**Background**

A supplier of handling equipment to machine builders needs a compact six-axis industrial robot arm with a two-finger gripper head. The builders set several side by side in their own cells, to move small workpieces between machines. Coolant splashes the arms. A separate control cabinet already exists.

**Goals**

- Carry 7 kg at 912 mm reach, from the base axis to the wrist centre. The load's centre may lie 50 mm ahead of the tool flange and 100 mm off its axis.
- Take 210 N at the flange, which is 7 kg at 3 g.
- Grip 0.8 kg workpieces at 3 g, with 0.5 MPa air.
- Return to a point within ±0.03 mm.
- Reach 240°/s on axes 1 to 3, 330°/s on axes 4 and 5, and 540°/s on axis 6.
- Turn 300° at the base and bend the wrist 105° either way.
- Stop axes 1 to 3 mechanically, at the drives' peak torque and in a loaded overrun at full speed.
- Allow any motor to be changed without separating two arm links.
- Keep count of each joint's position with the power off. Whatever keeps it must be renewable with the arm plugged in.

**Constraints**

- 800 arms a year.
- At most 250 mm wide from base to elbow, tool hoses apart, and 32 kg with the head.
- IP67, with all motor cables inside.
- 220 V single-phase, behind a 16 A breaker.
- The bench has four M10 threads on a 170 mm square, and two 8 mm dowels on a 217 mm circle, on adjacent diagonals.
- The tool face follows ISO 9409-1-31.5-4-M5.
- Parts and assembly should cost no more than €6,000 an arm.
- The maker is a machine shop with an assembly hall. It cannot cut gears, and has €90,000 for tooling.

# The design

**What 7 kg asks of each axis**

The links are 440 mm from shoulder to elbow and 426 mm on to the wrist centre, with the forearm line 35 mm off the elbow axis. With 45 mm between base axis and shoulder, the reach is 45 + 440 + √(426² + 35²) = 912 mm. The flange lies 82 mm further on.

| Axis | Need | Rated / peak, N m |
|---|---|---|
| J1 | about 13 kg m² (estimate) to 300°/s in 0.3 s: 13 × 5.24 / 0.3 = 227 N m | 137 / 333 |
| J2 | load 7 × 9.81 × 1.033 = 71 N m; about 164 with the links and the gripper head (estimate) | 178 / 433 |
| J3 | load 7 × 9.81 × 0.593 = 41 N m; about 71 with the links and the head (estimate) | 76 / 178 |
| J4, J5 | load 7 × 9.81 × 0.166 = 11.4 N m | 22 / 54, 16 / 37 |
| J6 | load 7 × 9.81 × 0.100 = 6.9 N m | 10 / 30 |

The 210 N case adds 210 × 0.949 = 199 N m at J2. With about 93 N m from the links and the head this stays under the peak. On these estimates J2 needs no balancing spring.

**Gearing without backlash**

A planetary gearbox with 3 arcminutes of play would let the flange move 0.00087 × 949 = 0.8 mm. I use strain wave reducers, 80:1 or 100:1, with crossed roller bearings. All are bought, since the maker cuts no gears. The J1 bearing takes 580 N m of tilt, against an estimated 460 when J2 gives its peak.

J2's motor gives 2.39 N m × 100 × 75 % = 179 N m; J3's gives 1.27 × 80 × 75 % = 76 N m.

**Where six motors fit in 250 mm**

| Place | Alternative | Why it loses |
|---|---|---|
| J1 motor in a box behind the neck, belted | Box at the side | 108 + 160 = 268 mm wide |
| J2 motor inside the upper arm's barrel | Outside a shoulder cheek | 110 + 120 = 230 mm from the middle; 125 allowed |
| J3 motor across the upper arm, with a belt over 190 mm centres | In line with the elbow reducer | The 118 mm motor would end more than 180 mm from the middle |
| J5 and J6 motors across the forearm, belted | J6 motor behind the flange | 95 mm more overhang: J5 would carry 7 × 9.81 × 0.248 = 17 N m, over its 16 |

J4's motor sits in the elbow and drives a hollow quill by belt.

J6's drive crosses the wrist through a pair of bought spiral mitre gears. Its reducer works at 81:1, and the 40 mm motors run to 7,000 rpm. A 1:1 belt would give 7,000 × 6 / 81 = 519°/s, which is too slow. A 48:40 belt allows the rated 600°/s. Bending J5 also turns J6 slightly, which the controller corrects.

**Hollow links**

Milling the upper arm from solid would start with a block of about 589 × 166 × 168 mm, or 44 kg. Die casting cannot form inner rooms that are wider than their openings. Sand casting round a core can, and its patterns suit 800 a year and the tooling budget. General walls are 4 mm. The shoulder's floor is 7 mm and the hat over the J1 reducer 5.5 to 9.5 mm, because they carry the arm's tilt.

| Pieces | Material | Process |
|---|---|---|
| Base, shoulder, upper arm, elbow, cone, forearm, wrist | A356 | sand cast, milled, painted |
| Six covers from four moulds | ABS | injection moulded |
| Gaskets | closed-cell foam | die-cut |
| Connector panel, belted motors' plates | 6061-T6 | laser-cut, drilled, tapped |
| Pivots, J5 sleeve | 6061-T6, hard anodised | turned |
| Quill, made pulleys | 6061-T6 | turned, teeth milled |
| Wrist shafts, tool flange | C45 | turned; sealed collars hardened and ground |
| J1 stop pin; J3 crush tubes | S355; 6063-T6 | turned |
| J1 cable tube, J2 guide, J4 guard | acetal | turned |
| Gripper plates and fingers | 6061-T6, anodised | milled |

The arm and forearm covers are symmetrical, so one mould serves both sides. Separate left and right covers would need two more moulds. The three wrist motors share one plate design, and J5 and J6 share a driven pulley. These choices come from the cost aim.

**A shoulder motor that comes out alone**

Eight M8 screws clamp J2's flexspline: 8 × 22 kN × 0.15 × 20 mm = 528 N m, above the 433 peak. The far bearing has a 110 mm bore, so the motor leaves through it on its 108.5 mm plate once the harness is pulled back and the pivot drawn. The joint stays bolted. Far bearings slide on their journals, and the crossed rollers alone fix each joint along its axis.

**Stops that give way**

J1's tapered steel pin meets a lug 86 mm from the axis. Peak torque puts 333 / 0.086 = 3.9 kN on it, which brings it close to yield. In a crash it bends and is replaced.

J3's pin runs in a groove with a buffer and an aluminium tube at each end. The drive's peak and up to 71 N m of weight bring (178 + 71) / 0.048 = 5.2 kN, or 114 MPa in the 10 × 6.5 mm tube, which yields at about 170. A crash folds it.

J2 lands on polyurethane pads behind and on a 3 mm strip in front. At full speed the loaded arm brings about 13 × 4.71² / 2 = 144 J, far more than the 5 cm³ of rubber at either end can absorb. Crush tubes like J3's, sized for this, must replace both, and those in front must be sunk into the shoulder so that J2 still passes the 90° that full reach takes. Their room has still to be worked out: in front the arm's face meets the strip 40 mm ahead of the axis and 88 mm below it, and presses with a lever of 49 mm, so the tubes must bear the drive's peak and the loaded arm's weight together, (433 + 164) / 0.049 = 12.2 kN. The weight drives on while they fold, so they need 49 × 144 / 433 = 16 mm, and both castings must carry that force.

**Cables through the joints**

The harness passes a 29 mm tube in J1, a guide in J2's 103 mm pivot, J3's 44 mm pivot and a 16 mm tube in J4. Grommets and clips grip it between the twists. Keyed connectors in the left arm pod split it, so no motor plug has to pass a tube. Tool air runs outside in a wrap.

**Gripper head**

A parallel gripper of 25 mm bore would hold 2 × 65 N × 0.2 = 26 N, against 0.8 × 3 × 9.81 = 23.5 N. A part wet with coolant could fly off, so I want twice the load held, which takes 2 × 23.5 / (2 × 0.2) = 118 N a finger. The bought gripper has a 32 mm bore and is rated at 158 N, so a quarter may be lost on the way to the fingers' ends. It weighs 0.7 kg, 0.3 more than the smaller one, and its 40 mm body makes the head frame 60 mm deep. Two bought air slides stand on the side plates, with their screws sunk to clear the gripper. In use the head counts toward the 7 kg; the estimates for J2 and J3 carry it on top, to be safe.

**Building and servicing**

Assembly starts with the base, its reducer and belt, then the shoulder, the upper arm with J2, and the elbow with J3 and J4. Forearm and wrist are built on the bench and bolted to the cone. The looms follow, then panel, gaskets and covers. Driven pulleys have no outer rim, so endless belts slide on; slotted motor plates tension them. J1's motor is reached from below, so the arm must leave its bench for that job. J2's and J3's brakes come out with their motors, so a hoist must hold the forearm in a sling before either is loosened.

**Check against the brief**

| Target | Verdict |
|---|---|
| 912 mm; 7 kg | 912 mm met; 7 kg not yet shown: about 164 of 178 N m at J2 and 71 of 76 at J3, with the head on top, rest on estimated link weights, so the links must be weighed before release |
| 210 N at the flange | met on torque, with the same estimates: 292 of 433 N m at J2, and 210 × 0.509 + 30 = 137 of 178 at J3; castings and bearings to be tested |
| 0.8 kg grip at 3 g | met by rating: 2 × 158 × 0.2 = 63 N against 23.5, or against 0.8 × 4 × 9.81 = 31.4 if the part's weight comes on top of the 3 g; the force at the fingers' ends and the grip on wet parts are to be tested |
| ±0.03 mm | to be tested |
| Speeds | met by rating: 300, 270, 330, 375, 375, 600°/s; J1's 300°/s takes 5,000 rpm, to be cleared with the reducer's maker |
| Base 300°; wrist ±105° | met: 340°; ±120° with a bare flange. With the head on, a finger turned toward the forearm would meet it at about 111°, so the controller must then hold J5 to ±105° |
| Stops on axes 1 to 3 | missed on J2: neither its strip nor its pads can absorb a loaded full-speed overrun. Crashes on J1 and J3 to be tested |
| Motor change | met; J2 needs the harness pulled out of its pivot first, and J1 the arm off its bench |
| Position kept | met: a cell under its own two-screw lid |
| 800 a year | to be tested; the processes are chosen for this volume |
| 250 mm wide | met: 224 mm over the arm covers |
| 32 kg | missed: estimated at about 37 kg, with 11 kg in the upper arm and its two motors. Can the buyer accept this? Shedding 5 kg would cost stiffness or speed |
| IP67 | to be tested |
| Motor cables inside | met |
| 220 V, 16 A | to be tested: 2,250 W / 220 V = 10.2 A at rated motor output, before losses and power factor. Efficiency times power factor must stay above 10.2 / 16 = 0.64, or the controller must cap the axes' total power |
| Bench and tool face | met: four 11 mm holes on a 170 mm square, two 8 mm dowel holes on a 217 mm circle at 45° and 135°; four M5 on 31.5 mm, with a 40 mm spigot, 20 mm recess and 5 mm pin hole |
| €6,000; €90,000 tooling | not costed, so not shown: bought parts, castings, moulds and assembly hours must be priced before release; served by sand patterns, shared covers, plates and pulleys |

Other trade-offs: changing J1's bent pin means lifting the shoulder, and a folded J3 tube means taking out the elbow. The wrist axes have only software limits. At the extremes of J4 and J6 the tool wrap draws 175 mm from a loose loop behind the foot. Heavy places in the castings may hold small voids, so first castings will be cut open.

The model below still has J2's rubber stops. I won't release it until they are replaced.

design.py (build123d, millimetres) builds the pieces and their assembly, and ends with product, the parts list, where each made piece names the folder of its shop programs. Its other words: bodies: what moves as one, the first standing still; joins: how the copies of a body hold; joints: a tree, each at 0 in the pose drawn; couples: gears, screws, belts and cables; cables: drawn only; order: each copy with the way it comes from, and how far; show: about six seconds of the product at work; stands: false if it is held, hung or bolted down; mounted: what a wall, door or bench holds; yearly: how many are made in a year; spec: the ratings, loads, sizes and flows of such a product; drives: what moves each axis; tools: tool points with their payload; tolerances: datums, sizes and fits that matter, by piece. Part 1 of 6:

FILE: design.py
"""Six-axis industrial robot arm, 7 kg payload, 912 mm reach, with its gripper head."""

import math
from collections import namedtuple
from functools import cache

from build123d import *


# ---------------------------------------------------------------- axes
J2_OUT, UPPER, J4_OFF, FORE, HAND = 45, 440, 35, 426, 82  # J1 to J2, J2 to J3, J3 to the forearm line, to the wrist centre, to the flange
J2_HIGH = 345  # above the foot
POSE = {"J1": 0, "J2": 7, "J3": 41, "J4": 66, "J5": -66, "J6": -37}  # from the upright upper arm and the level forearm
LIMITS = {"J1": (-170, 170), "J2": (-100, 105), "J3": (-207, 51), "J4": (-190, 190), "J5": (-120, 120), "J6": (-360, 360)}
# The controller keeps these limits. With the gripper head on it must hold J5 to 105 degrees either way, since a finger would meet the forearm at about 111. Polyurethane buffers lie beyond the limits of J1 to J3: J1 at 171 degrees either way, J2 at -102.5 and 106, J3 at -208 and 52.

# ---------------------------------------------------------------- shop rules
WALL, STOCK, DRAFT, PRINT = 4, 2.5, 1, 22  # castings: wall, machining stock, draft, length of a core print
SHELL, NOTCH_WALL, PIN_DRAFT = 2.5, 2.2, 0.7  # covers: roof, wall of a screw's notch, and the draft of its hole
SEAM, GASKET = 0.8, 1.2  # the gap at a cover's seam and under a plate; the closed-cell foam that a plate squeezes into it by a third
RIM = 4  # a casting's rim and its cover's side wall: the gasket is stuck to the cover, and lies between the two with its whole width
COVER_GASKET, COVER_GAP, COVER_SKIRT = 3, 2, 1  # a cover's foam is squeezed by 1 mm, twice a moulding's warp, in a rebate behind a skirt that locates it
GASKET_WEB, PAD_WALL, LUG_WALL, REBATE = 3, 1, 3.6, 3.6  # round a cover's screw: gasket, pad and lug; the gasket's rebate under a plate
LEAD, SLIP, WIDE_SLIP = 0.5, 0.04, 0.1  # lead-in chamfer; play that comes off a spigot, and off a wide one
PRESS, TIGHT, SNUG = 0.08, 0.02, 0.01  # interference of a pressed liner; of a dowel, a key or a large outer ring; of the other rings
PITCH = {3: 0.5, 4: 0.7, 5: 0.8, 6: 1, 8: 1.25, 10: 1.5}
CLEAR = {3: 3.4, 4: 4.5, 5: 5.5, 6: 6.6, 8: 9, 10: 11}
HEAD = {3: 5.5, 4: 7, 5: 8.5, 6: 10, 8: 13}  # ISO 4762
SOCKET = {3: 2.5, 4: 3, 5: 4, 6: 5, 8: 6, 10: 8}
ZERO_PIN, ZERO_LUG, ZERO_DEEP, MARK_WIDE = 3, 10, 4.5, 1.6  # at its zero, a setting pin passes two lugs of J1 to J4, and two grooves line up on J5 and J6

# ---------------------------------------------------------------- bought units
Motor = namedtuple("Motor", "watts side ear stator brake_d brake encoder_d encoder pilot spigot pcd screw shaft reach grams leads")
BIG = Motor(750, 80, 7, 46, 72, 52, 50, 22, 70, 3, 90, 5, 19, 30, 2700, "cap")  # J1 and J2: both sockets on the rim of the encoder's cap
MIDDLE = Motor(400, 60, 7, 62, 58, 34, 48, 22, 50, 3, 70, 5, 14, 30, 1450, "rear")  # J3: both sockets on its rear face
LONG = Motor(150, 40, 5, 58, 38, 28, 32, 19, 30, 2, 46, 4, 8, 22, 720, "flying")  # J4: its own leads reach the plugs in the left pod
SMALL = Motor(100, 40, 5, 48, 38, 28, 36, 19, 30, 2, 46, 4, 8, 22, 600, "side")  # J5 and J6; the 40 mm motors run to 7000 rpm
KEY = {8: (2, 0.8), 14: (5, 2), 19: (6, 2.5)}  # DIN 6885 by shaft: width, and how far the key stands proud

Reducer = namedtuple("Reducer", "size ratio rated peak od flange pcd screws screw body depth high out_d out_pcd out_screws out_screw grams")
J1_GEAR = Reducer(32, 100, 137, 333, 142, 11, 132, 12, 5, 115, 17.5, 36, 97, 72, 12, 5, (2340, 1040, 260))  # light hollow unit; its bearing takes 580 N m of tilt
J3_GEAR = Reducer(25, 80, 82, 178, 104, 11, 95, 8, 5, 86, 18, 36, 62, 42, 8, 6, (820, 440, 90))  # light high-torque unit with input shaft
J4_GEAR = Reducer(17, 100, 24, 54, 84, 7, 74, 12, 3, 64, 28.5, 20, 54, 40, 12, 3, (680, 200, 120))  # hollow unit
J5_GEAR = Reducer(17, 100, 16, 37, 80, 14.5, 74, 8, 3, 41, 0, 22.7, 62, 48, 8, 4, (310, 290, 60))  # thin unit
J6_GEAR = Reducer(14, 80, 10, 30, 70, 14.5, 64, 6, 3, 34, 0, 23.5, 56, 47, 8, 3, (240, 220, 40))  # high-torque unit of full length: the black ring of the wrist
Hollow = namedtuple("Hollow", "bore shaft end pcd out")
J1_INPUT, J4_INPUT = Hollow(36, 44, 49, 42.5, 25.5), Hollow(19, 24, 32, 25.5, 34.5)  # the hollow input shafts
OUTPUT_PIN, PIN_DEEP = {J1_GEAR: 5, J3_GEAR: 4, J4_GEAR: 3, J5_GEAR: 3, J6_GEAR: 3}, 4  # a dowel between two screws clocks each link to its output
PROUD = 5  # an output stands so far out of its housing
THIN_BACK, THIN_FRONT = 40, 30  # centring bores of the wrist's units
J5_CAM, J6_CAM = (8.2, 16.2, 18.7), (12, 4, 0.5)  # wave generators: free face, other face, end of the hub

J2_RATIO, J2_RATED, J2_PEAK = 100, 178, 433  # high-torque cup set of size 32; the motor gives 2.39 N m x 100 x 75 %
SPLINE_D, SPLINE_WIDE, SPLINE_PCD, CUP_D, CUP_LONG = 110, 14, 100, 81, 23.8
SPLINE_PILOT, SPLINE_SCREWS = (90, 3), (30, 60)  # eight long screws reach the roller bearing, four short ones between them the arm
CUP_BOSS, CUP_BOSS_THICK, CUP_BORE, CUP_PCD, CUP_SCREW = 52, 3.2, 26, 40, 8  # eight screws at 22 kN grip 530 N m
CUP_PIN, CUP_PIN_PCD, POST_SPIGOT = 5, 45, 6  # pilots centre the roller bearing's inner ring; two diamond dowels across each of its faces shear at 350 N m more
DIAMOND_LAND, DIAMOND_WAIST, DIAMOND_PLAY = 0.2, 0.8, 0.05  # a diamond dowel's head: lands and waist as shares of its size, and play; it takes up 0.12 either way along its waist
ROLLER_D, ROLLER_TRACK, ROLLER_WIDE = 112, 80, 16  # crossed roller bearing of J2

Bearing = namedtuple("Bearing", "bore od wide")
J2_BEARING, J3_BEARING, J5_BEARING = Bearing(110, 140, 16), Bearing(50, 65, 7), Bearing(30, 42, 7)  # far sides; the J2 motor comes out through its bearing
FLOAT, FLOAT_PLAY = 1, 0.02  # their inner rings slide on the journals and stand off the shoulders: the crossed rollers alone fix the joints
J2_SEAL, J3_SEAL, J5_SEAL = Bearing(120, 140, 7.5), Bearing(52, 65, 7), Bearing(32, 42, 7)
QUILL_BEARING, SHAFT_BEARING, SHAFT_SEAL = Bearing(40, 52, 7), Bearing(8, 19, 6), Bearing(10, 16, 4)  # 6808, 698, and the seal between two 698
END_PLAY, END_BAND = 0.05, 0.02  # of each pair of 698 between its shoulders, and of the J6 carrier's flange in its recess; the faces that set it hold this band either way
RELIEF = (1.2, 0.2)  # width and depth of the run-out at a ground shoulder

Tooth = namedtuple("Tooth", "pitch wide line back groove deep")
HTD5, HTD3 = Tooth(5, 9, 0.57, 1.17, 3.2, 2.2), Tooth(3, 6, 0.38, 0.85, 2, 1.3)
Belt = namedtuple("Belt", "tooth driver teeth span")  # teeth on the motor and on the driven pulley
J1_BELT, J3_BELT = Belt(HTD5, 40, 40, 80), Belt(HTD5, 24, 24, 190)
J4_BELT, J5_BELT, J6_BELT = Belt(HTD3, 48, 48, 51), Belt(HTD3, 40, 40, 156), Belt(HTD3, 48, 40, 105)
Pulley = namedtuple("Pulley", "tooth teeth bore hub screw rims")  # a motor's pulley guides the belt; a driven one has no outer rim, so that the belt slides on
J1_PULLEY, J3_PULLEY, J3_DRIVEN = Pulley(HTD5, J1_BELT.driver, 19, 36, (4, 6), 2), *(Pulley(HTD5, J3_BELT.teeth, 14, 28, (4, 5), rims) for rims in (2, 1))
J4_PULLEY, J5_PULLEY, J6_PULLEY = (Pulley(HTD3, belt.driver, 8, 18, (3, 4), 2) for belt in (J4_BELT, J5_BELT, J6_BELT))
HUB_LONG, HUB_NOSE, SET_SCREW_Z, PULLEY_RIM = 7.5, 1, 4.2, 1
BELT_Z = HUB_LONG + PULLEY_RIM + 1  # from a pulley's nose to its belt
KEY_LONG, END_WASHER, J2_WASHER = 8, (3.2, 12, 1.2), (6.4, 24, 2)
MITRE_TEETH, MITRE_FACE, MITRE_HUB, MITRE_SPIRAL = 24, 5, 16, 35  # module 1, ground spiral teeth: they run at up to 10 m/s
MITRE_FRONT, MITRE_SCREW_Z, MITRE_BACK = 9.5, 16.5, 20  # from the apex
MITRE_SHIM = (8, 14, 0.5)  # DIN 988, behind each gear: picked from 0.1 to 0.9 at assembly, for the contact pattern and 0.04 to 0.1 of backlash
MITRE_BEARING = MITRE_BACK + MITRE_SHIM[2]
SOCKET_HIGH, CLIP_REACH, CLIP_BAND, CLIP_TAB, CLIP_WIDE, CLIP_D = 6, 8, 1.2, 2.4, 10, 14  # the pod's clip closes on six cables that lie 14.3 across
TUBE_COLLAR, TUBE_LEDGE, BUSH_BORE, BUSH_D, BUSH_LONG = 4, 2, 11.5, 16, 6  # seats of the cable tubes; the split bush that grips the wrist's cables
# In-line connectors of J4, J5 and J6. Power and encoder differ in size, and each axis has its second key at an angle of its own: a plug fits one coupler only
Inline = namedtuple("Inline", "coupler plug poles volts amps")
INLINE, INLINE_CODES = {"power": Inline(12, 10, 6, 250, 6), "encoder": Inline(10, 8, 7, 30, 1)}, {"J4": 60, "J5": 135, "J6": 270}
INLINE_LONG, INLINE_PITCH, INLINE_NOSE, INLINE_KEY = 36, 15, 8, (1.2, 0.7)

# ---------------------------------------------------------------- base
NECK_R, DECK = 102, 165.5
TURRET_R, J1_SEAT, TURRET_UNDER, TURRET_CONE = 72, 174, 160, (3, 3)
DECK_RIBS, RIB_DEEP = (0, 30, 75, 120, 138), 18  # under the deck, to each side
BOX_Y, BOX_TOP, BOX_WALL, BOX_REAR, FRAME = 63, 162, 4.5, -160, 8  # motor box and the frame of its panel
FOOT_HIGH, FOOT_R, FOOT_BOLTS, FOOT_EAR = 15, 108, 170, 36  # four M10 and two dowels of 8
HATCH_R, HATCH_Y, HATCH_REAR, HATCH_LAP, HATCH_SCREW, HATCH_DEEP, HATCH_LIP = 88, 55, -144, 12, 7.5, 4.6, 10  # opening in the underside, and the top of its lip
PANEL_Z, PANEL_SIZE, PANEL_WINDOW, PANEL_SCREWS = 86, (118, 142), (92, 116), (106, 130)
THIN_SHEET, SHEET, PLATE = 1.9, 4.76, 7.94  # stock thicknesses
J1_RAIL_Z, J1_RAIL_IN, J1_RAIL_THICK, J1_LAND = 135, 37, 5, (14, 1.5)  # the J1 motor's plate lies on the faced lands of two rails of the motor box, which take its heat
J1_MOTOR_Z = J1_RAIL_Z - PLATE
J1_PLATE_SIZE, J1_PLATE_SCREWS, J1_PULLEY_GRIP, J1_HOOK = (84, 106), (64, 91), 6, (-46, 6, 16)  # a spring balance hooks into the plate's tail
LUG_R, LUG_PLATE, LUG_CORNER, LUG_RIB, LUG_SCREWS = 86, (40, 16, 9), 5, (12, 9), 26  # J1's fixed stop, a steel rib on a plate that is sunk into the deck
J1_ZERO_R, EARTH_ANGLE, EARTH_Z = 106.5, 15, 156  # the lugs of J1's zero lie at the back; the earth's boss is under the deck
CLIP_POST, POST_FLATS, CLIP_POST_AT, BASE_CLIP_D = 50, 8, (-32, 33), (15, 13)  # posts under the J1 motor plate; clips of the power and the encoder cables
PLUG_Y, PLUG_Z, PLUG_DEEP, PLUG_CUT, PLUG_SCREWS, PLUG_FLANGE, PLUG_GASKET = 25, -20, 8, (35, 48), (32, 70), (43, 80), 1  # heavy-duty bulkhead housing 6B
BOARD_SIZE, BOARD_SCREWS, BOARD_Z, BOARD_THICK, BOARD_POST, BOARD_CORNER = (84, 34), (76, 26), 35, 1.6, 18, 2
CELL_Y, CELL_PEGS = -6.5, (23.25, 6, 2.64)  # an AA holder and the holes of its pegs
CELL_WINDOW, LID_SIZE, LID_LAP = (58, 20), (114, 38, 6), 5  # the cell is changed through a window of the panel, where the board hides all else

# ---------------------------------------------------------------- shoulder
SHOULDER_Z = 167
J2_Z = J2_HIGH - SHOULDER_Z
CHEEK_R, CHEEK_BACK_R, CHEEK_COVE, CHEEK_EDGE = 84, 190, 22, 12
CHEEK_FRONT, CHEEK_REAR, CHEEK_Y, CHEEK_FOOT_Y, CHEEK_STEP = 86, -63, 110, 104, (72, 91)
SLOT_Y, SILL, BULGE_HIGH, BULGE_EDGE = 66.5, 87, 42, 20
CHEEK_SEAM, LEDGE, CHEEK_SCREW_Z = 77, 34, 78
SKIRT, HAT_R, HAT_STEP, J1_FLANGE, J1_BORE, J1_TUBE_BORE, ACCESS_D, CUP_POST = 10, 74, (26, 32), 9, 50, 29, 82, 57
FLOOR, HAT_WALL, HAT_ROOF = 7, 5.5, 9.5  # these carry the arm's tilting moment to the J1 bearing
GROMMET_AT, GROMMET_D, GROMMET_BORE, CHEEK_WALL = (-28, 66), 32, 18, 6.5  # it grips the harness, 18.3 across, where this passes into the left cheek
# J1's moving stop is a tapered pin of soft steel in the closed cheek. It stays elastic under the drive's peak (314 MPa). The stretched arm with 7 kg brings 175 J at full speed:
# the pin then bends all along its taper, by 19 mm at 10.4 kN and 15 % of strain, and presses its seat with 122 MPa. It is changed with the shoulder lifted
PIN_TIP, PIN_TAPER, PIN_ROOT, PIN_HEAD, PIN_SEAT, PIN_HOLLOW = 0.5, ((11, 8), (19, 60)), 62, 22, 44, (14, 26)  # the taper's ends: diameter and height
PIN_SLEEVE, PIN_WELL, PIN_BOSS, PIN_GRIP = (15, 7), (58, 26), 35, 0.05  # its buffer, the room that it bends into, the boss of its seat, and its interference there
STOP_Y, STOP_Z, STOP_SIZE, STOP_PITCH, STOP_RISE, STOP_PAD = 46, 72, (32, 22, 9), 16, -1, 8  # the upper arm meets their pads at -102.5 degrees
STOP_STOCK = 2.8  # on the middle of their cast pad, which is kept thin so that it freezes with the wall; its draft leaves 1.7 at the ends
SILL_PAD, SILL_PAD_X = (14, 120, 3), 78  # and this strip at 106
J1_ZERO_HIGH, J2_ZERO_R, SKIRT_NOTCH = 18, 87.5, (3, 7, 1.5)
CHEEK_FLOOR, POD_FLOOR, CAP_FLOOR, FORE_FLOOR = 17.2, 12.2, 18.2, 6.2  # the covers' screws bear so high above the seam
CHEEK_ROOTS = (2, 1.5)  # radii inside the shoulder's cover: along its lower wall, and round the lugs of its screws
EDGE_M4, EDGE_M3 = 5.3, 4.8  # from a cover's screw to its edge

# ---------------------------------------------------------------- upper arm
BARREL_R, BARREL_Y, COLUMN_Y, WAIST_Z, WAIST_R = 83, 64, 63.5, 190, 300
POD_Z, POD_LOW_R, POD_TOP_R, POD_IN, POD_SEAM, POD_Y, POD_EDGE = 238, 54, 65.5, 58, 84, 112, 19
BRIDGE = 293
SILL_RIB, SILL_RIB_X, SILL_RIB_Z = 7, 54, 58  # a rib across the front wall, behind the line on which it meets the sill's strip
FACET = ((106, 10), (86, 90), (76, 165), (77, 200), (86, 238))  # the corners' facets: along the diagonal, and up
J2_REGISTER = 1.5  # the roller bearing's outer ring lies so deep in the arm; the arm is lowered beside it and pushed on
J2_FACE_Y = J2_REGISTER - BARREL_Y
J2_SPLINE_Y = J2_FACE_Y + CUP_LONG
J2_PLATE_D, J2_PLATE_THICK, J2_PLATE_PCD, J2_PLATE_PIN, J2_PIN_LONG = 108.5, 10.2, 98, 4, 12  # the motor comes off with this plate, and the joint stays bolted
J2_PLATE_SCREWS, J2_PLATE_PINS, J2_PLATE_POCKET = 15, 75, (101.5, 11, 5.8)  # pockets clear the heads of the spline's screws
J2_PIVOT_BORE, J2_PIVOT_SEAT, J2_PIVOT_PCD = 103, 126, 135
J2_MOTOR_Y = J2_SPLINE_Y + SPLINE_WIDE + J2_PLATE_THICK
GUIDE_D, GUIDE_WALL, GUIDE_LONG, GUIDE_WEB, GUIDE_HUB = 100, 2.5, 43.5, 8, (77, 56, 4)  # the harness's guide sits on the J2 brake and turns with the arm
GUIDE_PCD, GUIDE_SCREWS, GUIDE_WINDOW, GUIDE_WAY = 64, (100, 180, 260), (47, 27.5, 4), 45  # the motor's sockets pass its window too
J2_BEARING_Y, J3_BEARING_Y, J5_BEARING_Y = 39.5, 41, 25.5
J3_SEAT_Y, J3_MOTOR_Y, J3_PULLEY_Y, J3_PIVOT_Y, J3_PIVOT_BORE, J3_PIVOT_PCD = -67, -74, -86.5, 66, 44, 75
# J3's stop: a hardened pin in the left pod runs in a groove of the elbow. In a pocket at each end lies a buffer on a tube that bears the drive's peak (3.7 kN), and folds
# in a crash at full speed, before the forearm meets the upper arm
J3_STOP_R, J3_STOP_ANGLE, J3_STOP_PIN, J3_STOP_BOSS, J3_GROOVE, J3_OVERRUN = 48, 49, (10, 40), 22, (11, 13), 18
J3_BUFFER, CRUSH_HEAD, CRUSH_SIZE, CRUSH_TILT = 2, 2, (10, 6.5, 19), 18  # the tube: outside, bore and length
J3_ZERO_R, J3_ZERO_ANGLE, J3_ZERO_Y, J2_PLUG = 69.5, 45, 70, (-40, -54)  # lugs on the pods' rims; angle and place of the plug on the barrel
J3_MOTOR_Z = UPPER - J3_BELT.span
J3_PLATE_SIZE, J3_PLATE_SCREWS, MOTOR_WINDOW, CLIP_Y, CLIP_Z = (64, 98), (48, 78), (78, 67), 70, 372
POD_LUG = ((CLEAR[4] / 2 + LUG_WALL, 3), (4, 13))  # radius and depth of a cover screw's lug: wide under the gasket, slim round the thread, and cored free below
PLUG_HOLDER, PLUG_HOLDER_Z, PLUG_HOLDER_SCREWS = (62, 32, 10), 314, 52
PIVOT_FLANGE, SLOT_PLAY, SLOT_WIDE = 4, 4, {4: 4.5, 5: 5.8}  # a belt is tightened over this travel

# ---------------------------------------------------------------- elbow
ELBOW_Y, ELBOW_TOP, ELBOW_FRONT, ELBOW_CHIN, ELBOW_R, ELBOW_REAR, ELBOW_EDGE = 54, 86, 66, -22, 62, -56, 10
DISC_R, DISC_Y = 56, 56.5
BOSS_X, BOSS_Y, BOSS_D, BOSS_TOP = (53, -44), 38, 18, 91
CAP_REAR, CAP_BEVEL, CAP_EDGE, CAP_SCREWS = -102, (-76, 32), 8, (94, 132)
J4_SEAT, J4_SWING, J3_FLANGE, BULKHEAD = 72, 8, 7, 5
J4_FACE, J4_ZERO_R, BELLY_PLUG = 66.5, 51, (-20, 38)
BUSH_Y, BUSH_Z, GUARD_SEAT, GUARD_D, GUARD_LONG = 39, 24, 19, 21, 20  # where the cables pass the bulkhead, in a guard that reaches past the J4 belt
QUILL_SHOULDER, SHIELD_COLLAR = (48, 3), 1  # bore and length behind the quill's bearing; the shield is pressed in there, and the bearing shuts in its collar
SHIELD_D, SHIELD_BORE, SHIELD_LONG = 45, 42, 85  # the shield stands round the spinning quill and keeps the harness off it
SHIELD_FLAT, SHIELD_RING = 15, 20  # it is cut away so far from its axis, ahead of a closed ring, to clear the J3 output's screws

# ---------------------------------------------------------------- forearm and wrist
CONE_R, CONE_REAR, CONE_NECK, CONE_FRONT, CONE_END, CONE_CORNER = 47, 68, 97, 182, (104, 97), 14
CONE_SCREWS, CONE_NOTCH, CONE_FLANGE = (82, 72), 11.5, 11
CONE_LUG, CONE_PLUG = 14, (86, 45)  # length of the zero's lug; place and angle of the grease plug
CONE_SPIGOT, CONE_WEB, TUBE_SEAT, CONE_DOWEL_Y = 70, 7, 28, 46
FORE_GROMMET = (186, 4)  # place and thickness of the grommet that ends J4's twist
FORE_HALF, FORE_TIP_R, FORE_BODY_Y, FORE_POD_X, FORE_SEAM, FORE_Y, FORE_EDGE = 49, 44, 52, 194, 58, 74.5, 9
FORK_Y, NOSE_X, NOSE_R = 42, 328, 46.5
PAD_X, PAD_SIZE, PAD_TOP = 218, (29, 60), 53
FORE_SCREW_X = (202, 297)
SEAM_DEEP = 1  # the groove along the left prong
PRONG_IN, PRONG_OUT, PRONG_PAD, FORE_WINDOW = 41, 48, 62, ((210, 356), 48)
WRIST_PLATE_SIZE, WRIST_PLATE_SCREWS = (46, 70), (28, 60)
WRIST_R, WRIST_BIG_R, WRIST_Y, WRIST_STEP, WRIST_NOSE_R, WRIST_NOSE = 36, 43, 40.5, -12, 35, 46
CARRIER_D, CARRIER_FLANGE, CARRIER_LIP, CAP_D, CAP_THICK, CAP_BOSS = 26, 46, 1.5, 58, 3, (26, 8.5)
CARRIER_RECESS = 3  # the J6 reducer seats on the wrist's nose alone, and shuts in the carrier's flange, which is bedded in the joint's sealant
SEAL_NECK, PULLEY_FLOOR = 13, 18  # behind a shaft's seal; where an end washer holds a driven pulley, above its prong
WRIST_LUG, WRIST_PLUG_Y, J6_MARK_ANGLE = (7, 8, 2), 4, 60
J5_SEAT_Y = -PRONG_IN + J5_GEAR.high
FLANGE_D, FLANGE_RECESS, FLANGE_PCD, FLANGE_PIN, FLANGE_BASE = 40, 20, 31.5, 5, 6.5  # ISO 9409-1-31.5-4-M5, with 6 mm of free spigot
J6_PIN_LONG = 10  # the dowel between the J6 output and the flange
LOAD_CENTRE = (50, 0, -100)  # of the rated payload, from the flange's face
J2_RING, CONE_RING, CORD, RING_DEEP = 84, 76, 1.5, 1.15  # O-rings: bores, cord and groove

# ---------------------------------------------------------------- gripper head, from the flange's face: x ahead, z up
HEAD_Y, HEAD_Z, HEAD_BACK, HEAD_DEEP, HEAD_SIDE, HEAD_FACE = 42, 22, 10, 60, 10, 8
HEAD_PILOT, SIDE_SCREWS, SLIDE_SCREWS = 3, 28, 14
GRIPPER_SIZE, GRIPPER_TOP, GRIPPER_SCREWS, GUIDE_SIZE = (40, 60, 82), -6, (36, -14), (22, 64, 10)
JAW_Y, JAW_SIZE, JAW_STROKE = 20, (12, 12, 21), 11  # 4 more than the hooks, so that the fingers clamp what has passed them
FINGER_SIZE, FINGER_TOP, FINGER_SCREWS, FINGER_NECK, FINGER_HOOK = (12, 51, 12), -99, (5, 15), (5, 30), (7, 6)
SLIDE_SIZE, SLIDE_STROKE, PORTS, PORT_HIGH = (32, 50, 23), 10, 10, 8
HOLDER_Y, HOLDER_SIZE, HOLDER_SCREWS = -17, (28, 28, 20), (-8, 16)
SENSOR_D, SENSOR_AT, SENSOR_Z = 12, (5, 9), (-36, 66)
WRAP_D, WRAP_POST, WRAP_Y = 18, 15, -67  # the wrap runs beside the elbow, by a screw that stands so far out of it
TIE_LOOP, TIE_EYE, TIE_RISE, TIE_D = 24, 13, 9, 2  # the nylon tie round that screw is left wide: the wrap slides through it, and it swings out when the pod passes; drawn round

# ---------------------------------------------------------------- places and hole patterns
UP, DOWN = (Align.CENTER, Align.CENTER, Align.MIN), (Align.CENTER, Align.CENTER, Align.MAX)
WAYS = {"+X": (1, 0, 0), "-X": (-1, 0, 0), "+Y": (0, 1, 0), "-Y": (0, -1, 0), "+Z": (0, 0, 1), "-Z": (0, 0, -1)}
Holes = namedtuple("Holes", "kind places d depth")  # kind: drill, tap, ream, seat (H7, with a lead-in) or sink (flat-bottomed)
Mark = namedtuple("Mark", "place long deep")  # a groove along the place's x
FLIP, HALF_TURN = Rot(180, 0, 0), Rot(0, 0, 180)


def up(high):
    return Pos(0, 0, high)


def facing(way, x=0, y=0, z=0):
    """A place on a face that looks that way."""
    return Plane((x, y, z), x_dir=(0, 1, 0) if way[1] == "X" else (1, 0, 0), z_dir=WAYS[way]).location


def around(place, pcd, angles):
    return [place * Rot(0, 0, a) * Pos(pcd / 2, 0) for a in angles]


def ring(place, pcd, count, start=0):
    return around(place, pcd, [start + 360 * k / count for k in range(count)])


def corners(place, a, b):
    return [place * Pos(i * a / 2, j * b / 2) for i, j in ((1, 1), (-1, 1), (-1, -1), (1, -1))]


def lift(places, high):
    return [p * Pos(0, 0, high) for p in places]


def polar(centre, radius, angle):
    return centre[0] + radius * math.cos(math.radians(angle)), centre[1] + radius * math.sin(math.radians(angle))


def lean(high, angle=DRAFT):
    return high * math.tan(math.radians(angle))


def tapped(places, d, depth):
    return Holes("tap", places, d, depth)


def clear(places, d, depth):
    return Holes("drill", places, CLEAR[d], depth)


def seat(place, d, depth):
    return Holes("seat", [place], d, depth)


def faced(places, d, over=STOCK):
    """A cast pad, cut down to these places."""
    return Holes("sink", lift(places, over), d, over)


def sunk(places, d, depth):
    """Counterbored holes for cap screws."""
    return [clear(places, d, depth), Holes("sink", places, HEAD[d] + 1, d + 0.5)]


def pin_hole(place, depth=ZERO_DEEP):
    return Holes("ream", [place], ZERO_PIN, depth)


def output_pin(place, gear, depth, tight=TIGHT):
    """The hole of the dowel that clocks a link to this reducer's output."""
    return Holes("ream", around(place, gear.out_pcd, [180 / gear.out_screws]), OUTPUT_PIN[gear] - tight, depth)


def rim_screws(way, y, spots):
    """Screws along a cover's edge: x, z and the angle at which each one's notch opens."""
    return [Plane((x, y, z), x_dir=(math.cos(math.radians(a)), 0, math.sin(math.radians(a))), z_dir=WAYS[way]).location for x, z, a in spots]


def fore_half(x, y=0):
    return FORE_HALF - (FORE_HALF - FORE_TIP_R) * (x - CONE_FRONT) / (FORE - CONE_FRONT) - lean(y)


# base
J1_AT = Pos(0, 0, J1_SEAT)
J1_MOTOR_AT = Pos(-J1_BELT.span, 0, J1_MOTOR_Z) * Rot(0, 0, 180)
J1_RAILS_AT = facing("-Z", -J1_BELT.span, 0, J1_RAIL_Z)
PANEL_AT = facing("-X", BOX_REAR, 0, PANEL_Z) * Rot(0, 0, 180)
PANEL_SPOTS = [*corners(Location(), *PANEL_SCREWS), *ring(Location(), PANEL_SCREWS[0], 2)]
PLUG_SPOTS = [Pos(-PLUG_Y, PLUG_Z), Pos(PLUG_Y, PLUG_Z)]
LID_SPOT, LUG_AT = Pos(0, BOARD_Z - CELL_Y), Pos(0, LUG_R, DECK - LUG_PLATE[2])
BASE_EARTH_AT, = around(facing("-Z", z=EARTH_Z), J1_GEAR.pcd, [EARTH_ANGLE])
HATCH_SPOTS = [*around(Location(), 2 * (HATCH_R + HATCH_SCREW), (0, 60, 120, 240, 300)),
               *(Pos(x, s * y) for x, y in ((-108, HATCH_Y + HATCH_SCREW), (HATCH_REAR - HATCH_SCREW, 30)) for s in (1, -1))]
BASE_HOLES = {
    "foot bolts": clear(corners(facing("-Z"), FOOT_BOLTS, FOOT_BOLTS), 10, FOOT_HIGH + 1),
    "foot dowels": Holes("ream", around(facing("-Z"), 217, (45, 135)), 8, 8),
    "bottom plate screws": tapped([facing("-Z", z=HATCH_DEEP) * p for p in HATCH_SPOTS], 4, 7.2),
    "rail faces": faced([J1_RAILS_AT * p for p in GridLocations(J1_PLATE_SIZE[0] / 6, 2 * J1_RAIL_IN + 2, 6, 2)], 32),
    "rail screws": tapped(corners(J1_RAILS_AT, *J1_PLATE_SCREWS), 5, 9.5),
    "earth face": faced([BASE_EARTH_AT], 16),
    "earth screw": tapped([BASE_EARTH_AT], 4, 7.5),
    "washer seats": faced(corners(Pos(0, 0, FOOT_HIGH - 2), FOOT_BOLTS, FOOT_BOLTS), 22, 2),
    "reducer face": faced([J1_AT], 2 * TURRET_R + 2),
    "reducer seat": seat(J1_AT, J1_GEAR.body, J1_SEAT - TURRET_UNDER + STOCK),
    "reducer screws": tapped(ring(J1_AT, J1_GEAR.pcd, J1_GEAR.screws), J1_GEAR.screw, 10.5),
    "lug screws": tapped(ring(LUG_AT, LUG_SCREWS, 2), 6, 11),
    "zero hole": pin_hole(Pos(-J1_ZERO_R, 0, DECK), 4),
    "panel screws": tapped([PANEL_AT * p for p in PANEL_SPOTS], 4, 8),
}

# shoulder
J1_OUT, J1_CORED = J1_SEAT + J1_GEAR.high - SHOULDER_Z, J1_BORE - 2 * (TUBE_LEDGE + STOCK)
CHEEK_IN = lean(CHEEK_SEAM) + EDGE_M4
CHEEK_SPOTS = [(J2_OUT, J2_Z + CHEEK_R - CHEEK_IN, 90), (CHEEK_FRONT - CHEEK_IN, CHEEK_SCREW_Z, 0), (64, LEDGE + 1 + EDGE_M4, -90),
               (-44, LEDGE + 1 + EDGE_M4, -90), (CHEEK_REAR + CHEEK_IN, CHEEK_SCREW_Z, 180)]
CUP_AT = facing("+Y", J2_OUT, J2_FACE_Y - ROLLER_WIDE, J2_Z)
J2_PIVOT_AT, CHEEK_GROMMET_AT = facing("+Y", J2_OUT, CHEEK_SEAM, J2_Z), facing("+Y", GROMMET_AT[0], CHEEK_SEAM, GROMMET_AT[1])
CHEEK_EARTH_AT = facing("+Y", -41, CHEEK_SEAM, 150) * Rot(0, 0, 90)
STOPS_AT = [facing("-X", CHEEK_REAR, s * STOP_Y, STOP_Z) * Rot(0, 0, 180) for s in (1, -1)]
SHOULDER_HOLES = {
    "output seat": seat(facing("-Z", z=J1_OUT - 3), J1_GEAR.out_d, 3),
    "tube seat": seat(facing("-Z", z=J1_OUT), J1_BORE, TUBE_COLLAR),
    "tube hole": Holes("sink", [facing("-Z", z=J1_OUT + TUBE_COLLAR)], J1_BORE - 2 * TUBE_LEDGE, J1_FLANGE - TUBE_COLLAR + STOCK),
    "output screws": clear(ring(facing("-Z", z=J1_OUT), J1_GEAR.out_pcd, J1_GEAR.out_screws), J1_GEAR.out_screw, J1_FLANGE + STOCK),
    "output pin": output_pin(up(J1_OUT) * FLIP * Rot(0, 0, -360 / J1_GEAR.out_screws), J1_GEAR, J1_FLANGE + STOCK),
    "stop seat": seat(facing("-Z", 0, -LUG_R, PIN_ROOT), PIN_HEAD, PIN_SEAT),
    "J1 zero hole": pin_hole(facing("-Z", -J1_ZERO_R), J1_ZERO_HIGH),
    "J2 zero hole": pin_hole(facing("-Y", J2_OUT, -CHEEK_SEAM, J2_Z + J2_ZERO_R), CHEEK_SEAM - SLOT_Y),
    "access hole": Holes("sink", [Pos(0, 0, SILL + 1)], ACCESS_D, WALL + 2),
    "screw face": faced([Pos(0, 0, J1_OUT + J1_FLANGE)], ACCESS_D - 0.5),
    "pivot seat": seat(J2_PIVOT_AT, J2_PIVOT_SEAT, CHEEK_SEAM - SLOT_Y),
    "pivot screws": tapped(ring(J2_PIVOT_AT, J2_PIVOT_PCD, 6), 4, 7.5),
    "cover screws": tapped(rim_screws("+Y", CHEEK_SEAM, CHEEK_SPOTS), 4, 9),
    "grommet hole": Holes("sink", [CHEEK_GROMMET_AT], GROMMET_D, CHEEK_WALL + 1),
    "earth screw": tapped([CHEEK_EARTH_AT], 4, 7.5),
    "grease way": Holes("drill", lift([CUP_AT], POST_SPIGOT), 6.8, 20),
    "post pins": Holes("ream", ring(CUP_AT, CUP_PIN_PCD, 2, 22.5), CUP_PIN - TIGHT, 10),
    "cup screws": tapped(ring(CUP_AT, CUP_PCD, 8), CUP_SCREW, 19),
    "plug face": Holes("sink", [facing("-Y", J2_OUT, -CHEEK_Y, J2_Z)], 14, 1),
    "grease plug": tapped([facing("-Y", J2_OUT, 1 - CHEEK_Y, J2_Z)], 8, 18),
    "block screws": tapped([p for at in STOPS_AT for p in ring(at, STOP_PITCH, 2)], 5, 9),
}

# upper arm
SPLINE_ANGLES = [a + b for a in (0, 90, 180, 270) for b in SPLINE_SCREWS]
POD_TOP_SCREW, POD_LOW_SCREW = (r - lean(POD_SEAM) - EDGE_M4 for r in (POD_TOP_R, POD_LOW_R))
POD_SPOTS = [*((*polar((0, UPPER), POD_TOP_SCREW, a), a) for a in (0, 90, 180)), *((*polar((0, POD_Z), POD_LOW_SCREW, a), a) for a in (-6, -90, 186))]
J3_AT = facing("+Y", 0, J3_SEAT_Y, UPPER)
J3_PIVOT_AT = facing("+Y", 0, J3_PIVOT_Y, UPPER)
J3_MOTOR_AT = facing("-Y", 0, J3_MOTOR_Y, J3_MOTOR_Z)
POD_CLIP_AT = facing("+Y", CLIP_D / 2 + CLIP_REACH, CLIP_Y, CLIP_Z) * Rot(0, 0, 180)
PLUG_HOLDER_AT = facing("+Y", 0, J3_PIVOT_Y, PLUG_HOLDER_Z)
J2_FACE_AT, J3_ZERO = facing("-Y", y=J2_FACE_Y), polar((0, 0), J3_ZERO_R, J3_ZERO_ANGLE)
J2_PLUG_AT = Rot(0, -J2_PLUG[0], 0) * facing("+X", BARREL_R - lean(J2_PLUG[1], -DRAFT), J2_PLUG[1])
J3_STOP_AT = Pos(0, 0, UPPER) * Rot(0, -J3_STOP_ANGLE, 0) * facing("+Y", J3_STOP_R, POD_SEAM)
ARM_HOLES = {
    "right face": faced([facing("-Y", y=-BARREL_Y)], 2 * BARREL_R),
    "roller seat": seat(facing("-Y", y=-BARREL_Y), ROLLER_D + SLIP, J2_REGISTER),
    "spline seat": seat(J2_FACE_AT, SPLINE_PILOT[0], CUP_LONG),
    "spline screws": clear(around(J2_FACE_AT, SPLINE_PCD, SPLINE_ANGLES), 5, CUP_LONG),
    "tap's way": Holes("sink", ring(J2_FACE_AT, SPLINE_PCD, 4), CLEAR[5] + 0.5, 11),
    "short spline screws": tapped(lift(ring(J2_FACE_AT, SPLINE_PCD, 4), -11), 5, CUP_LONG - 11),
    "J2 zero hole": pin_hole(facing("-Y", 0, -COLUMN_Y, J2_ZERO_R)),
    "J3 zero hole": pin_hole(facing("-Y", J3_ZERO[0], -J3_ZERO_Y, UPPER + J3_ZERO[1]), J3_ZERO_Y - POD_IN),
    "grease plug": tapped([J2_PLUG_AT], 6, 9),
    "grease way": Holes("drill", [J2_PLUG_AT], 5, BARREL_R - SPLINE_PILOT[0] / 2 + 1),
    "reducer face": faced([facing("-Y", 0, J3_SEAT_Y, UPPER)], J3_GEAR.od + 1.5),
    "reducer seat": seat(facing("-Y", 0, J3_SEAT_Y, UPPER), J3_GEAR.body, -J3_SEAT_Y - POD_IN),
    "reducer screws": tapped(ring(facing("-Y", 0, J3_SEAT_Y, UPPER), J3_GEAR.pcd, J3_GEAR.screws, 22.5), 5, -J3_SEAT_Y - POD_IN),
    "plate faces": faced(corners(J3_MOTOR_AT, *J3_PLATE_SCREWS), 16),
    "plate screws": tapped(corners(J3_MOTOR_AT, *J3_PLATE_SCREWS), 5, 10),
    "right cover screws": tapped(rim_screws("-Y", -POD_SEAM, POD_SPOTS), 4, 9),
    "left face": faced([facing("+Y", y=BARREL_Y)], 2 * BARREL_R),
    "bearing seat": seat(facing("+Y", y=BARREL_Y), J2_BEARING.od - TIGHT, BARREL_Y - J2_BEARING_Y),
    "bearing shoulder": Holes("sink", [facing("+Y", y=J2_BEARING_Y)], J2_BEARING.od - 7, WALL),
    "spline face": faced([facing("+Y", y=J2_SPLINE_Y)], SPLINE_D + 10),
    "stop pin": Holes("ream", [J3_STOP_AT], J3_STOP_PIN[0] - TIGHT, POD_SEAM - POD_IN),
    "pivot face": faced([J3_PIVOT_AT], J3_PIVOT_PCD + 8, POD_SEAM - J3_PIVOT_Y),
    "pivot seat": seat(J3_PIVOT_AT, J3_BEARING.od + 1, J3_PIVOT_Y - POD_IN),
    "pivot screws": tapped(ring(J3_PIVOT_AT, J3_PIVOT_PCD, 6), 4, J3_PIVOT_Y - POD_IN),
    "clip face": faced([POD_CLIP_AT], 16),
    "clip screw": tapped([POD_CLIP_AT], 4, 7),
    "holder faces": faced(ring(PLUG_HOLDER_AT, PLUG_HOLDER_SCREWS, 2), 16),
    "holder screws": tapped(ring(PLUG_HOLDER_AT, PLUG_HOLDER_SCREWS, 2), 4, J3_PIVOT_Y - POD_IN),
    "left cover screws": tapped(rim_screws("+Y", POD_SEAM, POD_SPOTS), 4, 9),
}

# elbow
J3_OUT = J3_SEAT_Y + J3_GEAR.high
J4_AT = facing("+X", J4_SEAT, 0, J4_OFF)
J4_BACK = facing("-X", ELBOW_REAR, 0, J4_OFF) * Rot(0, 0, 90 - J4_SWING)  # its x points to the motor
J4_MOTOR_AT = J4_BACK * Pos(J4_BELT.span, 0)
CAP_AT = facing("-X", ELBOW_REAR, 0, (ELBOW_TOP - ELBOW_R) / 2)
CAP_CORNERS = [(p.position.X, p.position.Y, a) for p, a in zip(corners(Location(), *CAP_SCREWS), (45, 135, 225, 315))]
CAP_SPOTS = [CAP_AT * Pos(u, v) * Rot(0, 0, a) for u, v, a in CAP_CORNERS]
BOSSES = [Pos(x, s * BOSS_Y, BOSS_TOP) for x in BOSS_X for s in (1, -1)]
J3_LEFT, BELLY_PLUG_AT = facing("+Y", y=DISC_Y), facing("-Z", *BELLY_PLUG, lean(BELLY_PLUG[1]) - ELBOW_R)
J3_ENDS = [(-J3_STOP_ANGLE - limit, s) for limit, s in zip(LIMITS["J3"], (1, -1))]  # where the stop pin stands at each limit, and the way on from there
J3_POCKETS = [Rot(0, 0, end + s) * Pos(J3_STOP_R, 0) * Rot(0, 0, s * (90 + CRUSH_TILT)) * Pos(J3_STOP_PIN[0] / 2, 0) for end, s in J3_ENDS]
CRUSH_LONG = CRUSH_HEAD + CRUSH_SIZE[2]
QUILL_SEAT = QUILL_BEARING.wide + FLOAT + SHIELD_COLLAR

ELBOW_HOLES = {
    "output seat": seat(facing("-Y", y=J3_OUT - 3), J3_GEAR.out_d, 3),
    "output screws": clear(ring(facing("-Y", y=J3_OUT), J3_GEAR.out_pcd, J3_GEAR.out_screws), 6, J3_FLANGE + STOCK),
    "output pin": output_pin(facing("+Y", y=J3_OUT) * FLIP * Rot(0, 0, -360 / J3_GEAR.out_screws), J3_GEAR, J3_FLANGE + STOCK),
    "J3 zero hole": pin_hole(facing("-Y", J3_ZERO[0], -ELBOW_Y, J3_ZERO[1])),
    "J4 zero hole": pin_hole(facing("+X", J4_FACE, 0, J4_OFF + J4_ZERO_R)),
    "test plug": tapped([BELLY_PLUG_AT], 6, 8),
    "bearing seat": seat(J3_LEFT, J3_BEARING.od - TIGHT, DISC_Y - J3_BEARING_Y),
    "bearing shoulder": Holes("sink", [facing("+Y", y=J3_BEARING_Y)], 60, WALL),
    "screw face": faced([facing("+Y", y=J3_OUT + J3_FLANGE)], 55),
    "reducer seat": seat(J4_AT, J4_GEAR.body, 12),
    "reducer screws": tapped(ring(J4_AT, J4_GEAR.pcd, J4_GEAR.screws), 3, 7),
    "quill seat": seat(J4_BACK, QUILL_BEARING.od + FLOAT_PLAY, QUILL_SEAT),  # the outer ring slides: the reducer alone fixes the quill
    "quill shoulder": seat(J4_BACK * up(-QUILL_SEAT), *QUILL_SHOULDER),
    "plate screws": tapped(corners(J4_MOTOR_AT, *WRIST_PLATE_SCREWS), 4, 8),
    "cable hole": Holes("ream", [facing("-X", ELBOW_REAR, BUSH_Y, BUSH_Z)], GUARD_SEAT, BULKHEAD + 1),
    "cap screws": tapped(CAP_SPOTS, 4, 8),
    "boss faces": faced(BOSSES, BOSS_D + 2),
    "boss threads": tapped(BOSSES, 8, 12),
}

# cone and forearm
J4_OUT, J4_CORED = J4_SEAT + J4_GEAR.high, TUBE_SEAT - 2 * (TUBE_LEDGE + STOCK)
CONE_HOLES = {
    "skirt": Holes("sink", [facing("-X", CONE_REAR)], J4_GEAR.od + 2, J4_OUT - 8 - CONE_REAR),
    "zero hole": pin_hole(facing("-X", CONE_REAR, 0, J4_ZERO_R), CONE_LUG),
    "grease plug": tapped([Rot(-CONE_PLUG[1], 0, 0) * Pos(CONE_PLUG[0], 0, CONE_R - 0.3)], 5, 8),
    "output pin": output_pin(facing("+X", J4_OUT) * FLIP * Rot(0, 0, -360 / J4_GEAR.out_screws), J4_GEAR, CONE_WEB + STOCK),
    "output seat": seat(facing("-X", J4_OUT - 3), J4_GEAR.out_d, 3),
    "tube seat": seat(facing("-X", J4_OUT), TUBE_SEAT, TUBE_COLLAR),
    "tube hole": Holes("sink", [facing("-X", J4_OUT + TUBE_COLLAR)], TUBE_SEAT - 2 * TUBE_LEDGE, CONE_WEB - TUBE_COLLAR + STOCK),
    "output screws": clear(ring(facing("-X", J4_OUT), J4_GEAR.out_pcd, J4_GEAR.out_screws), 3, CONE_WEB + STOCK),
    "head seats": faced(corners(facing("-X", CONE_FRONT - CONE_FLANGE), *CONE_SCREWS), 11, 2),
    "screw face": faced([facing("+X", J4_OUT + CONE_WEB)], 49),
    "forearm screws": clear(corners(facing("+X", CONE_FRONT), *CONE_SCREWS), 6, CONE_FLANGE + 2),
    "dowel": Holes("ream", [facing("+X", CONE_FRONT, CONE_DOWEL_Y, 0)], 4 - TIGHT, 5),
}
FORE_SPOTS = [(FORE + FORE_TIP_R - lean(FORE_SEAM) - EDGE_M3, 0, 0),
              *((x, s * (fore_half(x, FORE_SEAM) - EDGE_M3), s * 90) for x in FORE_SCREW_X for s in (1, -1))]
J5_CAP_AT, J6_SLEEVE_AT = facing("-Y", FORE, -PRONG_OUT), facing("+Y", FORE, PRONG_OUT)
J5_MOTOR_AT = facing("-Y", FORE - J5_BELT.span, -PRONG_OUT) * Rot(0, 0, 180)
J6_MOTOR_AT = facing("+Y", FORE - J6_BELT.span, PRONG_OUT)
SLEEVE_PCD = 51
FORE_HOLES = {
    "cone seat": seat(facing("-X", CONE_FRONT), CONE_SPIGOT, FRAME + 2),
    "cone screws": tapped(corners(facing("-X", CONE_FRONT), *CONE_SCREWS), 6, 11),
    "dowel": Holes("ream", [facing("-X", CONE_FRONT, CONE_DOWEL_Y, 0)], 4, 5),
    "cap face": faced([J5_CAP_AT], PRONG_PAD + 2),
    "cap seat": seat(J5_CAP_AT, THIN_FRONT, PRONG_OUT - PRONG_IN + STOCK),
    "output screws": clear(ring(J5_CAP_AT, J5_GEAR.out_pcd, J5_GEAR.out_screws), 4, PRONG_OUT - PRONG_IN + STOCK),
    "output pin": output_pin(J5_CAP_AT, J5_GEAR, PRONG_OUT - PRONG_IN + STOCK, 0),
    "J5 plate screws": tapped(corners(J5_MOTOR_AT, *WRIST_PLATE_SCREWS), 4, PRONG_OUT - FORK_Y),
    "right cover screws": tapped(rim_screws("-Y", -FORE_SEAM, FORE_SPOTS), 3, 7),
    "sleeve face": faced([J6_SLEEVE_AT], PRONG_PAD + 2),
    "sleeve seat": seat(J6_SLEEVE_AT, J5_BEARING.od, PRONG_OUT - PRONG_IN + STOCK),
    "sleeve screws": tapped(ring(J6_SLEEVE_AT, SLEEVE_PCD, 6), 3, PRONG_OUT - PRONG_IN + STOCK),
    "J6 plate screws": tapped(corners(J6_MOTOR_AT, *WRIST_PLATE_SCREWS), 4, PRONG_OUT - FORK_Y),
    "left cover screws": tapped(rim_screws("+Y", FORE_SEAM, FORE_SPOTS), 3, 7),
}

# wrist
J5_AT, J6_AT = facing("-Y", y=J5_SEAT_Y), facing("+X", WRIST_NOSE)
WRIST_HOLES = {
    "J5 seat": seat(facing("-Y", y=-WRIST_Y), J5_GEAR.od, J5_SEAT_Y + WRIST_Y),
    "J5 screws": tapped(ring(J5_AT, J5_GEAR.pcd, J5_GEAR.screws, 22.5), 3, 6.3),
    "bearing seat": seat(facing("+Y", y=WRIST_Y), J5_BEARING.od - SNUG, WRIST_Y - J5_BEARING_Y),
    "bearing shoulder": Holes("sink", [facing("+Y", y=J5_BEARING_Y)], 38, WALL + 1),
    "flange recess": Holes("sink", [J6_AT], CARRIER_FLANGE + 0.4, CARRIER_RECESS),
    "carrier seat": seat(J6_AT * Pos(0, 0, -CARRIER_RECESS), CARRIER_D, 19),
    "J6 screws": tapped(ring(J6_AT, J6_GEAR.pcd, J6_GEAR.screws, 30), 3, 6.3),
    "plug face": Holes("sink", [Pos(0, WRIST_PLUG_Y, WRIST_R)], 10, 1),
    "grease plug": tapped([Pos(0, WRIST_PLUG_Y, WRIST_R - 1)], 6, 8),
    "outlet face": Holes("sink", [facing("-Z", 0, WRIST_PLUG_Y, -WRIST_R)], 10, 1),
    "outlet plug": tapped([facing("-Z", 0, WRIST_PLUG_Y, 1 - WRIST_R)], 6, 8),
}
BASE_MARK, SKIRT_MARK = Mark(Pos(NECK_R - 1.2, 0, DECK), 2, 4.5), Mark(facing("-Z", NECK_R - 0.2), 2, 4.5)
FORE_SLOPE = math.degrees(math.asin((FORE_HALF - FORE_TIP_R) / (FORE - CONE_FRONT)))
PRONG_SEAMS = {s: [Mark(Pos(FORE_POD_X, FORK_Y, s * fore_half(FORE_POD_X, FORK_Y)) * Rot(90 - 90 * s, 0, 0) * Rot(0, FORE_SLOPE, s * turn), long, SEAM_DEEP)
                   for turn, long in ((0, NOSE_X + 14 - FORE_POD_X), (90, FORE_BODY_Y - FORK_Y + 2))] for s in (1, -1)}  # above and below; the left prong is cast in one with the forearm
FORE_MARK = Mark(Pos(FORE, 1 - PRONG_IN, FORE_TIP_R) * Rot(0, 0, -90), 10, 1.8)
J5_MARK = Mark(Pos(0, -WRIST_Y - 1, WRIST_BIG_R + WRIST_LUG[2]) * Rot(0, 0, 90), 6, 1)
J6_MARK = Mark(J6_AT * Rot(0, 0, J6_MARK_ANGLE) * Pos(WRIST_NOSE_R - 0.4, 0), 2, 4)


# ---------------------------------------------------------------- features that many pieces share
def rounds(places, d, high, mode=Mode.ADD, taper=0):
    """Round bosses or pockets that stand on these places; a negative height hangs below them."""
    with Locations(*places):
        if taper:
            Cone(d / 2, d / 2 - lean(high, taper), high, align=UP, mode=mode)
        else:
            Cylinder(d / 2, abs(high), align=UP if high > 0 else DOWN, mode=mode)


def bricks(places, size, mode=Mode.ADD):
    with Locations(*places):
        Box(*size, align=UP, mode=mode)


def cut_holes(*patterns):
    for kind, places, d, depth in patterns:
        rounds(places, d, -depth, Mode.SUBTRACT)
        if kind == "tap":  # the drill goes on beyond the thread
            rounds(places, round(d - PITCH[d], 1), -depth - 2 * PITCH[d], Mode.SUBTRACT)
        if kind == "seat":
            with Locations(*lift(places, -LEAD)):
                Cone(d / 2, d / 2 + LEAD, LEAD, align=UP, mode=Mode.SUBTRACT)


def cut_marks(*marks, broken=0):
    for place, long, deep in marks:
        with BuildSketch() as groove:
            with Locations((long / 2, 0)):
                SlotCenterToCenter(long, MARK_WIDE)
        extrude(place * groove.sketch, amount=-deep, mode=Mode.SUBTRACT)
        if broken:
            add(place * up(-broken) * slab(groove.sketch, 3 * broken, angle=-45), mode=Mode.SUBTRACT)


def slab(outline, high, edge=0, angle=DRAFT):
    """An outline drawn up along z with draft, its top edge rounded."""
    with BuildPart() as block:
        extrude(outline, amount=high, dir=(0, 0, 1))
        draft([f for f in block.faces() if abs(f.normal_at().Z) < 0.5], Plane.XY, angle)
        if edge:
            fillet(block.faces().sort_by(Axis.Z)[-1].edges(), edge)
    return block.part


def both_sides(outline, half, edge=0):
    """A side outline (x, z) drawn out to the left and the right, with draft from the middle."""
    with BuildPart() as block:
        add(Plane.XZ * slab(outline, half, edge))
        mirror(about=Plane.XZ)
    return block.part


def box_outline(u0, u1, v0, v1, corner=0):
    with BuildSketch() as outline:
        with Locations(((u0 + u1) / 2, (v0 + v1) / 2)):
            Rectangle(u1 - u0, v1 - v0)
        if corner:
            fillet(outline.vertices(), corner)
    return outline.sketch


def centred(size, corner=0):
    return box_outline(-size[0] / 2, size[0] / 2, -size[1] / 2, size[1] / 2, corner)


def notch(wide, high):
    """A round-ended slot that opens toward +x, with draft."""
    with BuildSketch() as outline:
        with Locations((12, 0)):
            SlotCenterToCenter(24, wide)
    return slab(outline.sketch, high, angle=-DRAFT)


def inset(outline, by):
    with BuildSketch() as smaller:
        add(outline)
        if by:
            offset(amount=-by, kind=Kind.INTERSECTION, mode=Mode.REPLACE)
    return smaller.sketch


def half_section(*points):
    """The section of a round piece through corners (diameter, z); a third number chamfers that corner."""
    with BuildSketch(Plane.XZ) as section:
        with BuildLine():
            Polyline(*[(p[0] / 2, p[1]) for p in points], close=True)
        make_face()
        for d, z, size in (p for p in points if len(p) > 2):
            chamfer(section.vertices().sort_by_distance((d / 2, z, 0))[0], size)
    return section.sketch


def lugs(spots, lug):
    with BuildSketch() as outline:
        with Locations(*[Pos(x, z) * Rot(0, 0, a) * Pos(lug / 2, 0) for x, z, a in spots]):
            SlotCenterToCenter(lug, 2 * lug)
    return outline.sketch


def lugged(outline, spots, lug):
    """The inside of a rim, with a lug at each screw."""
    with BuildSketch() as inside:
        add(inset(outline, RIM))
        add(lugs(spots, lug), mode=Mode.SUBTRACT)
    return inside.sketch


# ---------------------------------------------------------------- castings: a skin, less its sand core, then machined
def hatch_outline(lap=0):
    with BuildSketch() as outline:
        Circle(HATCH_R + lap)
        add(box_outline(HATCH_REAR - lap, 0, -HATCH_Y - lap, HATCH_Y + lap, 8 + lap))
        fillet([v for v in outline.vertices() if abs(math.hypot(v.X, v.Y) - HATCH_R - lap) < 0.01 and v.X < 0], 20 - lap)
    return outline.sketch


def window_outline(lap=0):
    return centred([side + 2 * lap for side in PANEL_WINDOW], 8 + lap)


def lug_outline(play=0):
    return centred([side + play for side in LUG_PLATE[:2]], LUG_CORNER)


@cache
def base_skin():
    with BuildPart() as skin:
        with BuildSketch(mode=Mode.PRIVATE) as foot:
            Circle(FOOT_R)
            add(box_outline(BOX_REAR - 12, 0, -BOX_Y - 9, BOX_Y + 9))
            for angle in (45, 135):
                SlotCenterToCenter(FOOT_BOLTS * math.sqrt(2), FOOT_EAR, rotation=angle)
            fillet([v for v in foot.vertices() if abs(math.hypot(v.X, v.Y) - FOOT_R) < 0.01], 4)
        add(Pos(0, 0, -STOCK) * slab(foot.sketch, FOOT_HIGH + STOCK))
        revolve(half_section((0, 0), (2 * (NECK_R - 1 + lean(DECK)), 0), (2 * (NECK_R - 1), DECK, 1.5), (2 * (TURRET_R + TURRET_CONE[0]), DECK),
                             (2 * TURRET_R + 1, DECK + TURRET_CONE[1]), (2 * TURRET_R, J1_SEAT + STOCK), (0, J1_SEAT + STOCK)), Axis.Z)
        add(slab(box_outline(BOX_REAR - 11, 0, -BOX_Y - lean(BOX_TOP), BOX_Y + lean(BOX_TOP)), BOX_TOP, 5))
        add(up(BOX_TOP - 1) * slab(box_outline(-J1_ZERO_R - ZERO_LUG / 2, 5 - NECK_R, -ZERO_LUG / 2, ZERO_LUG / 2), DECK - BOX_TOP + 1, angle=3))  # lug of the zero
    return skin.part
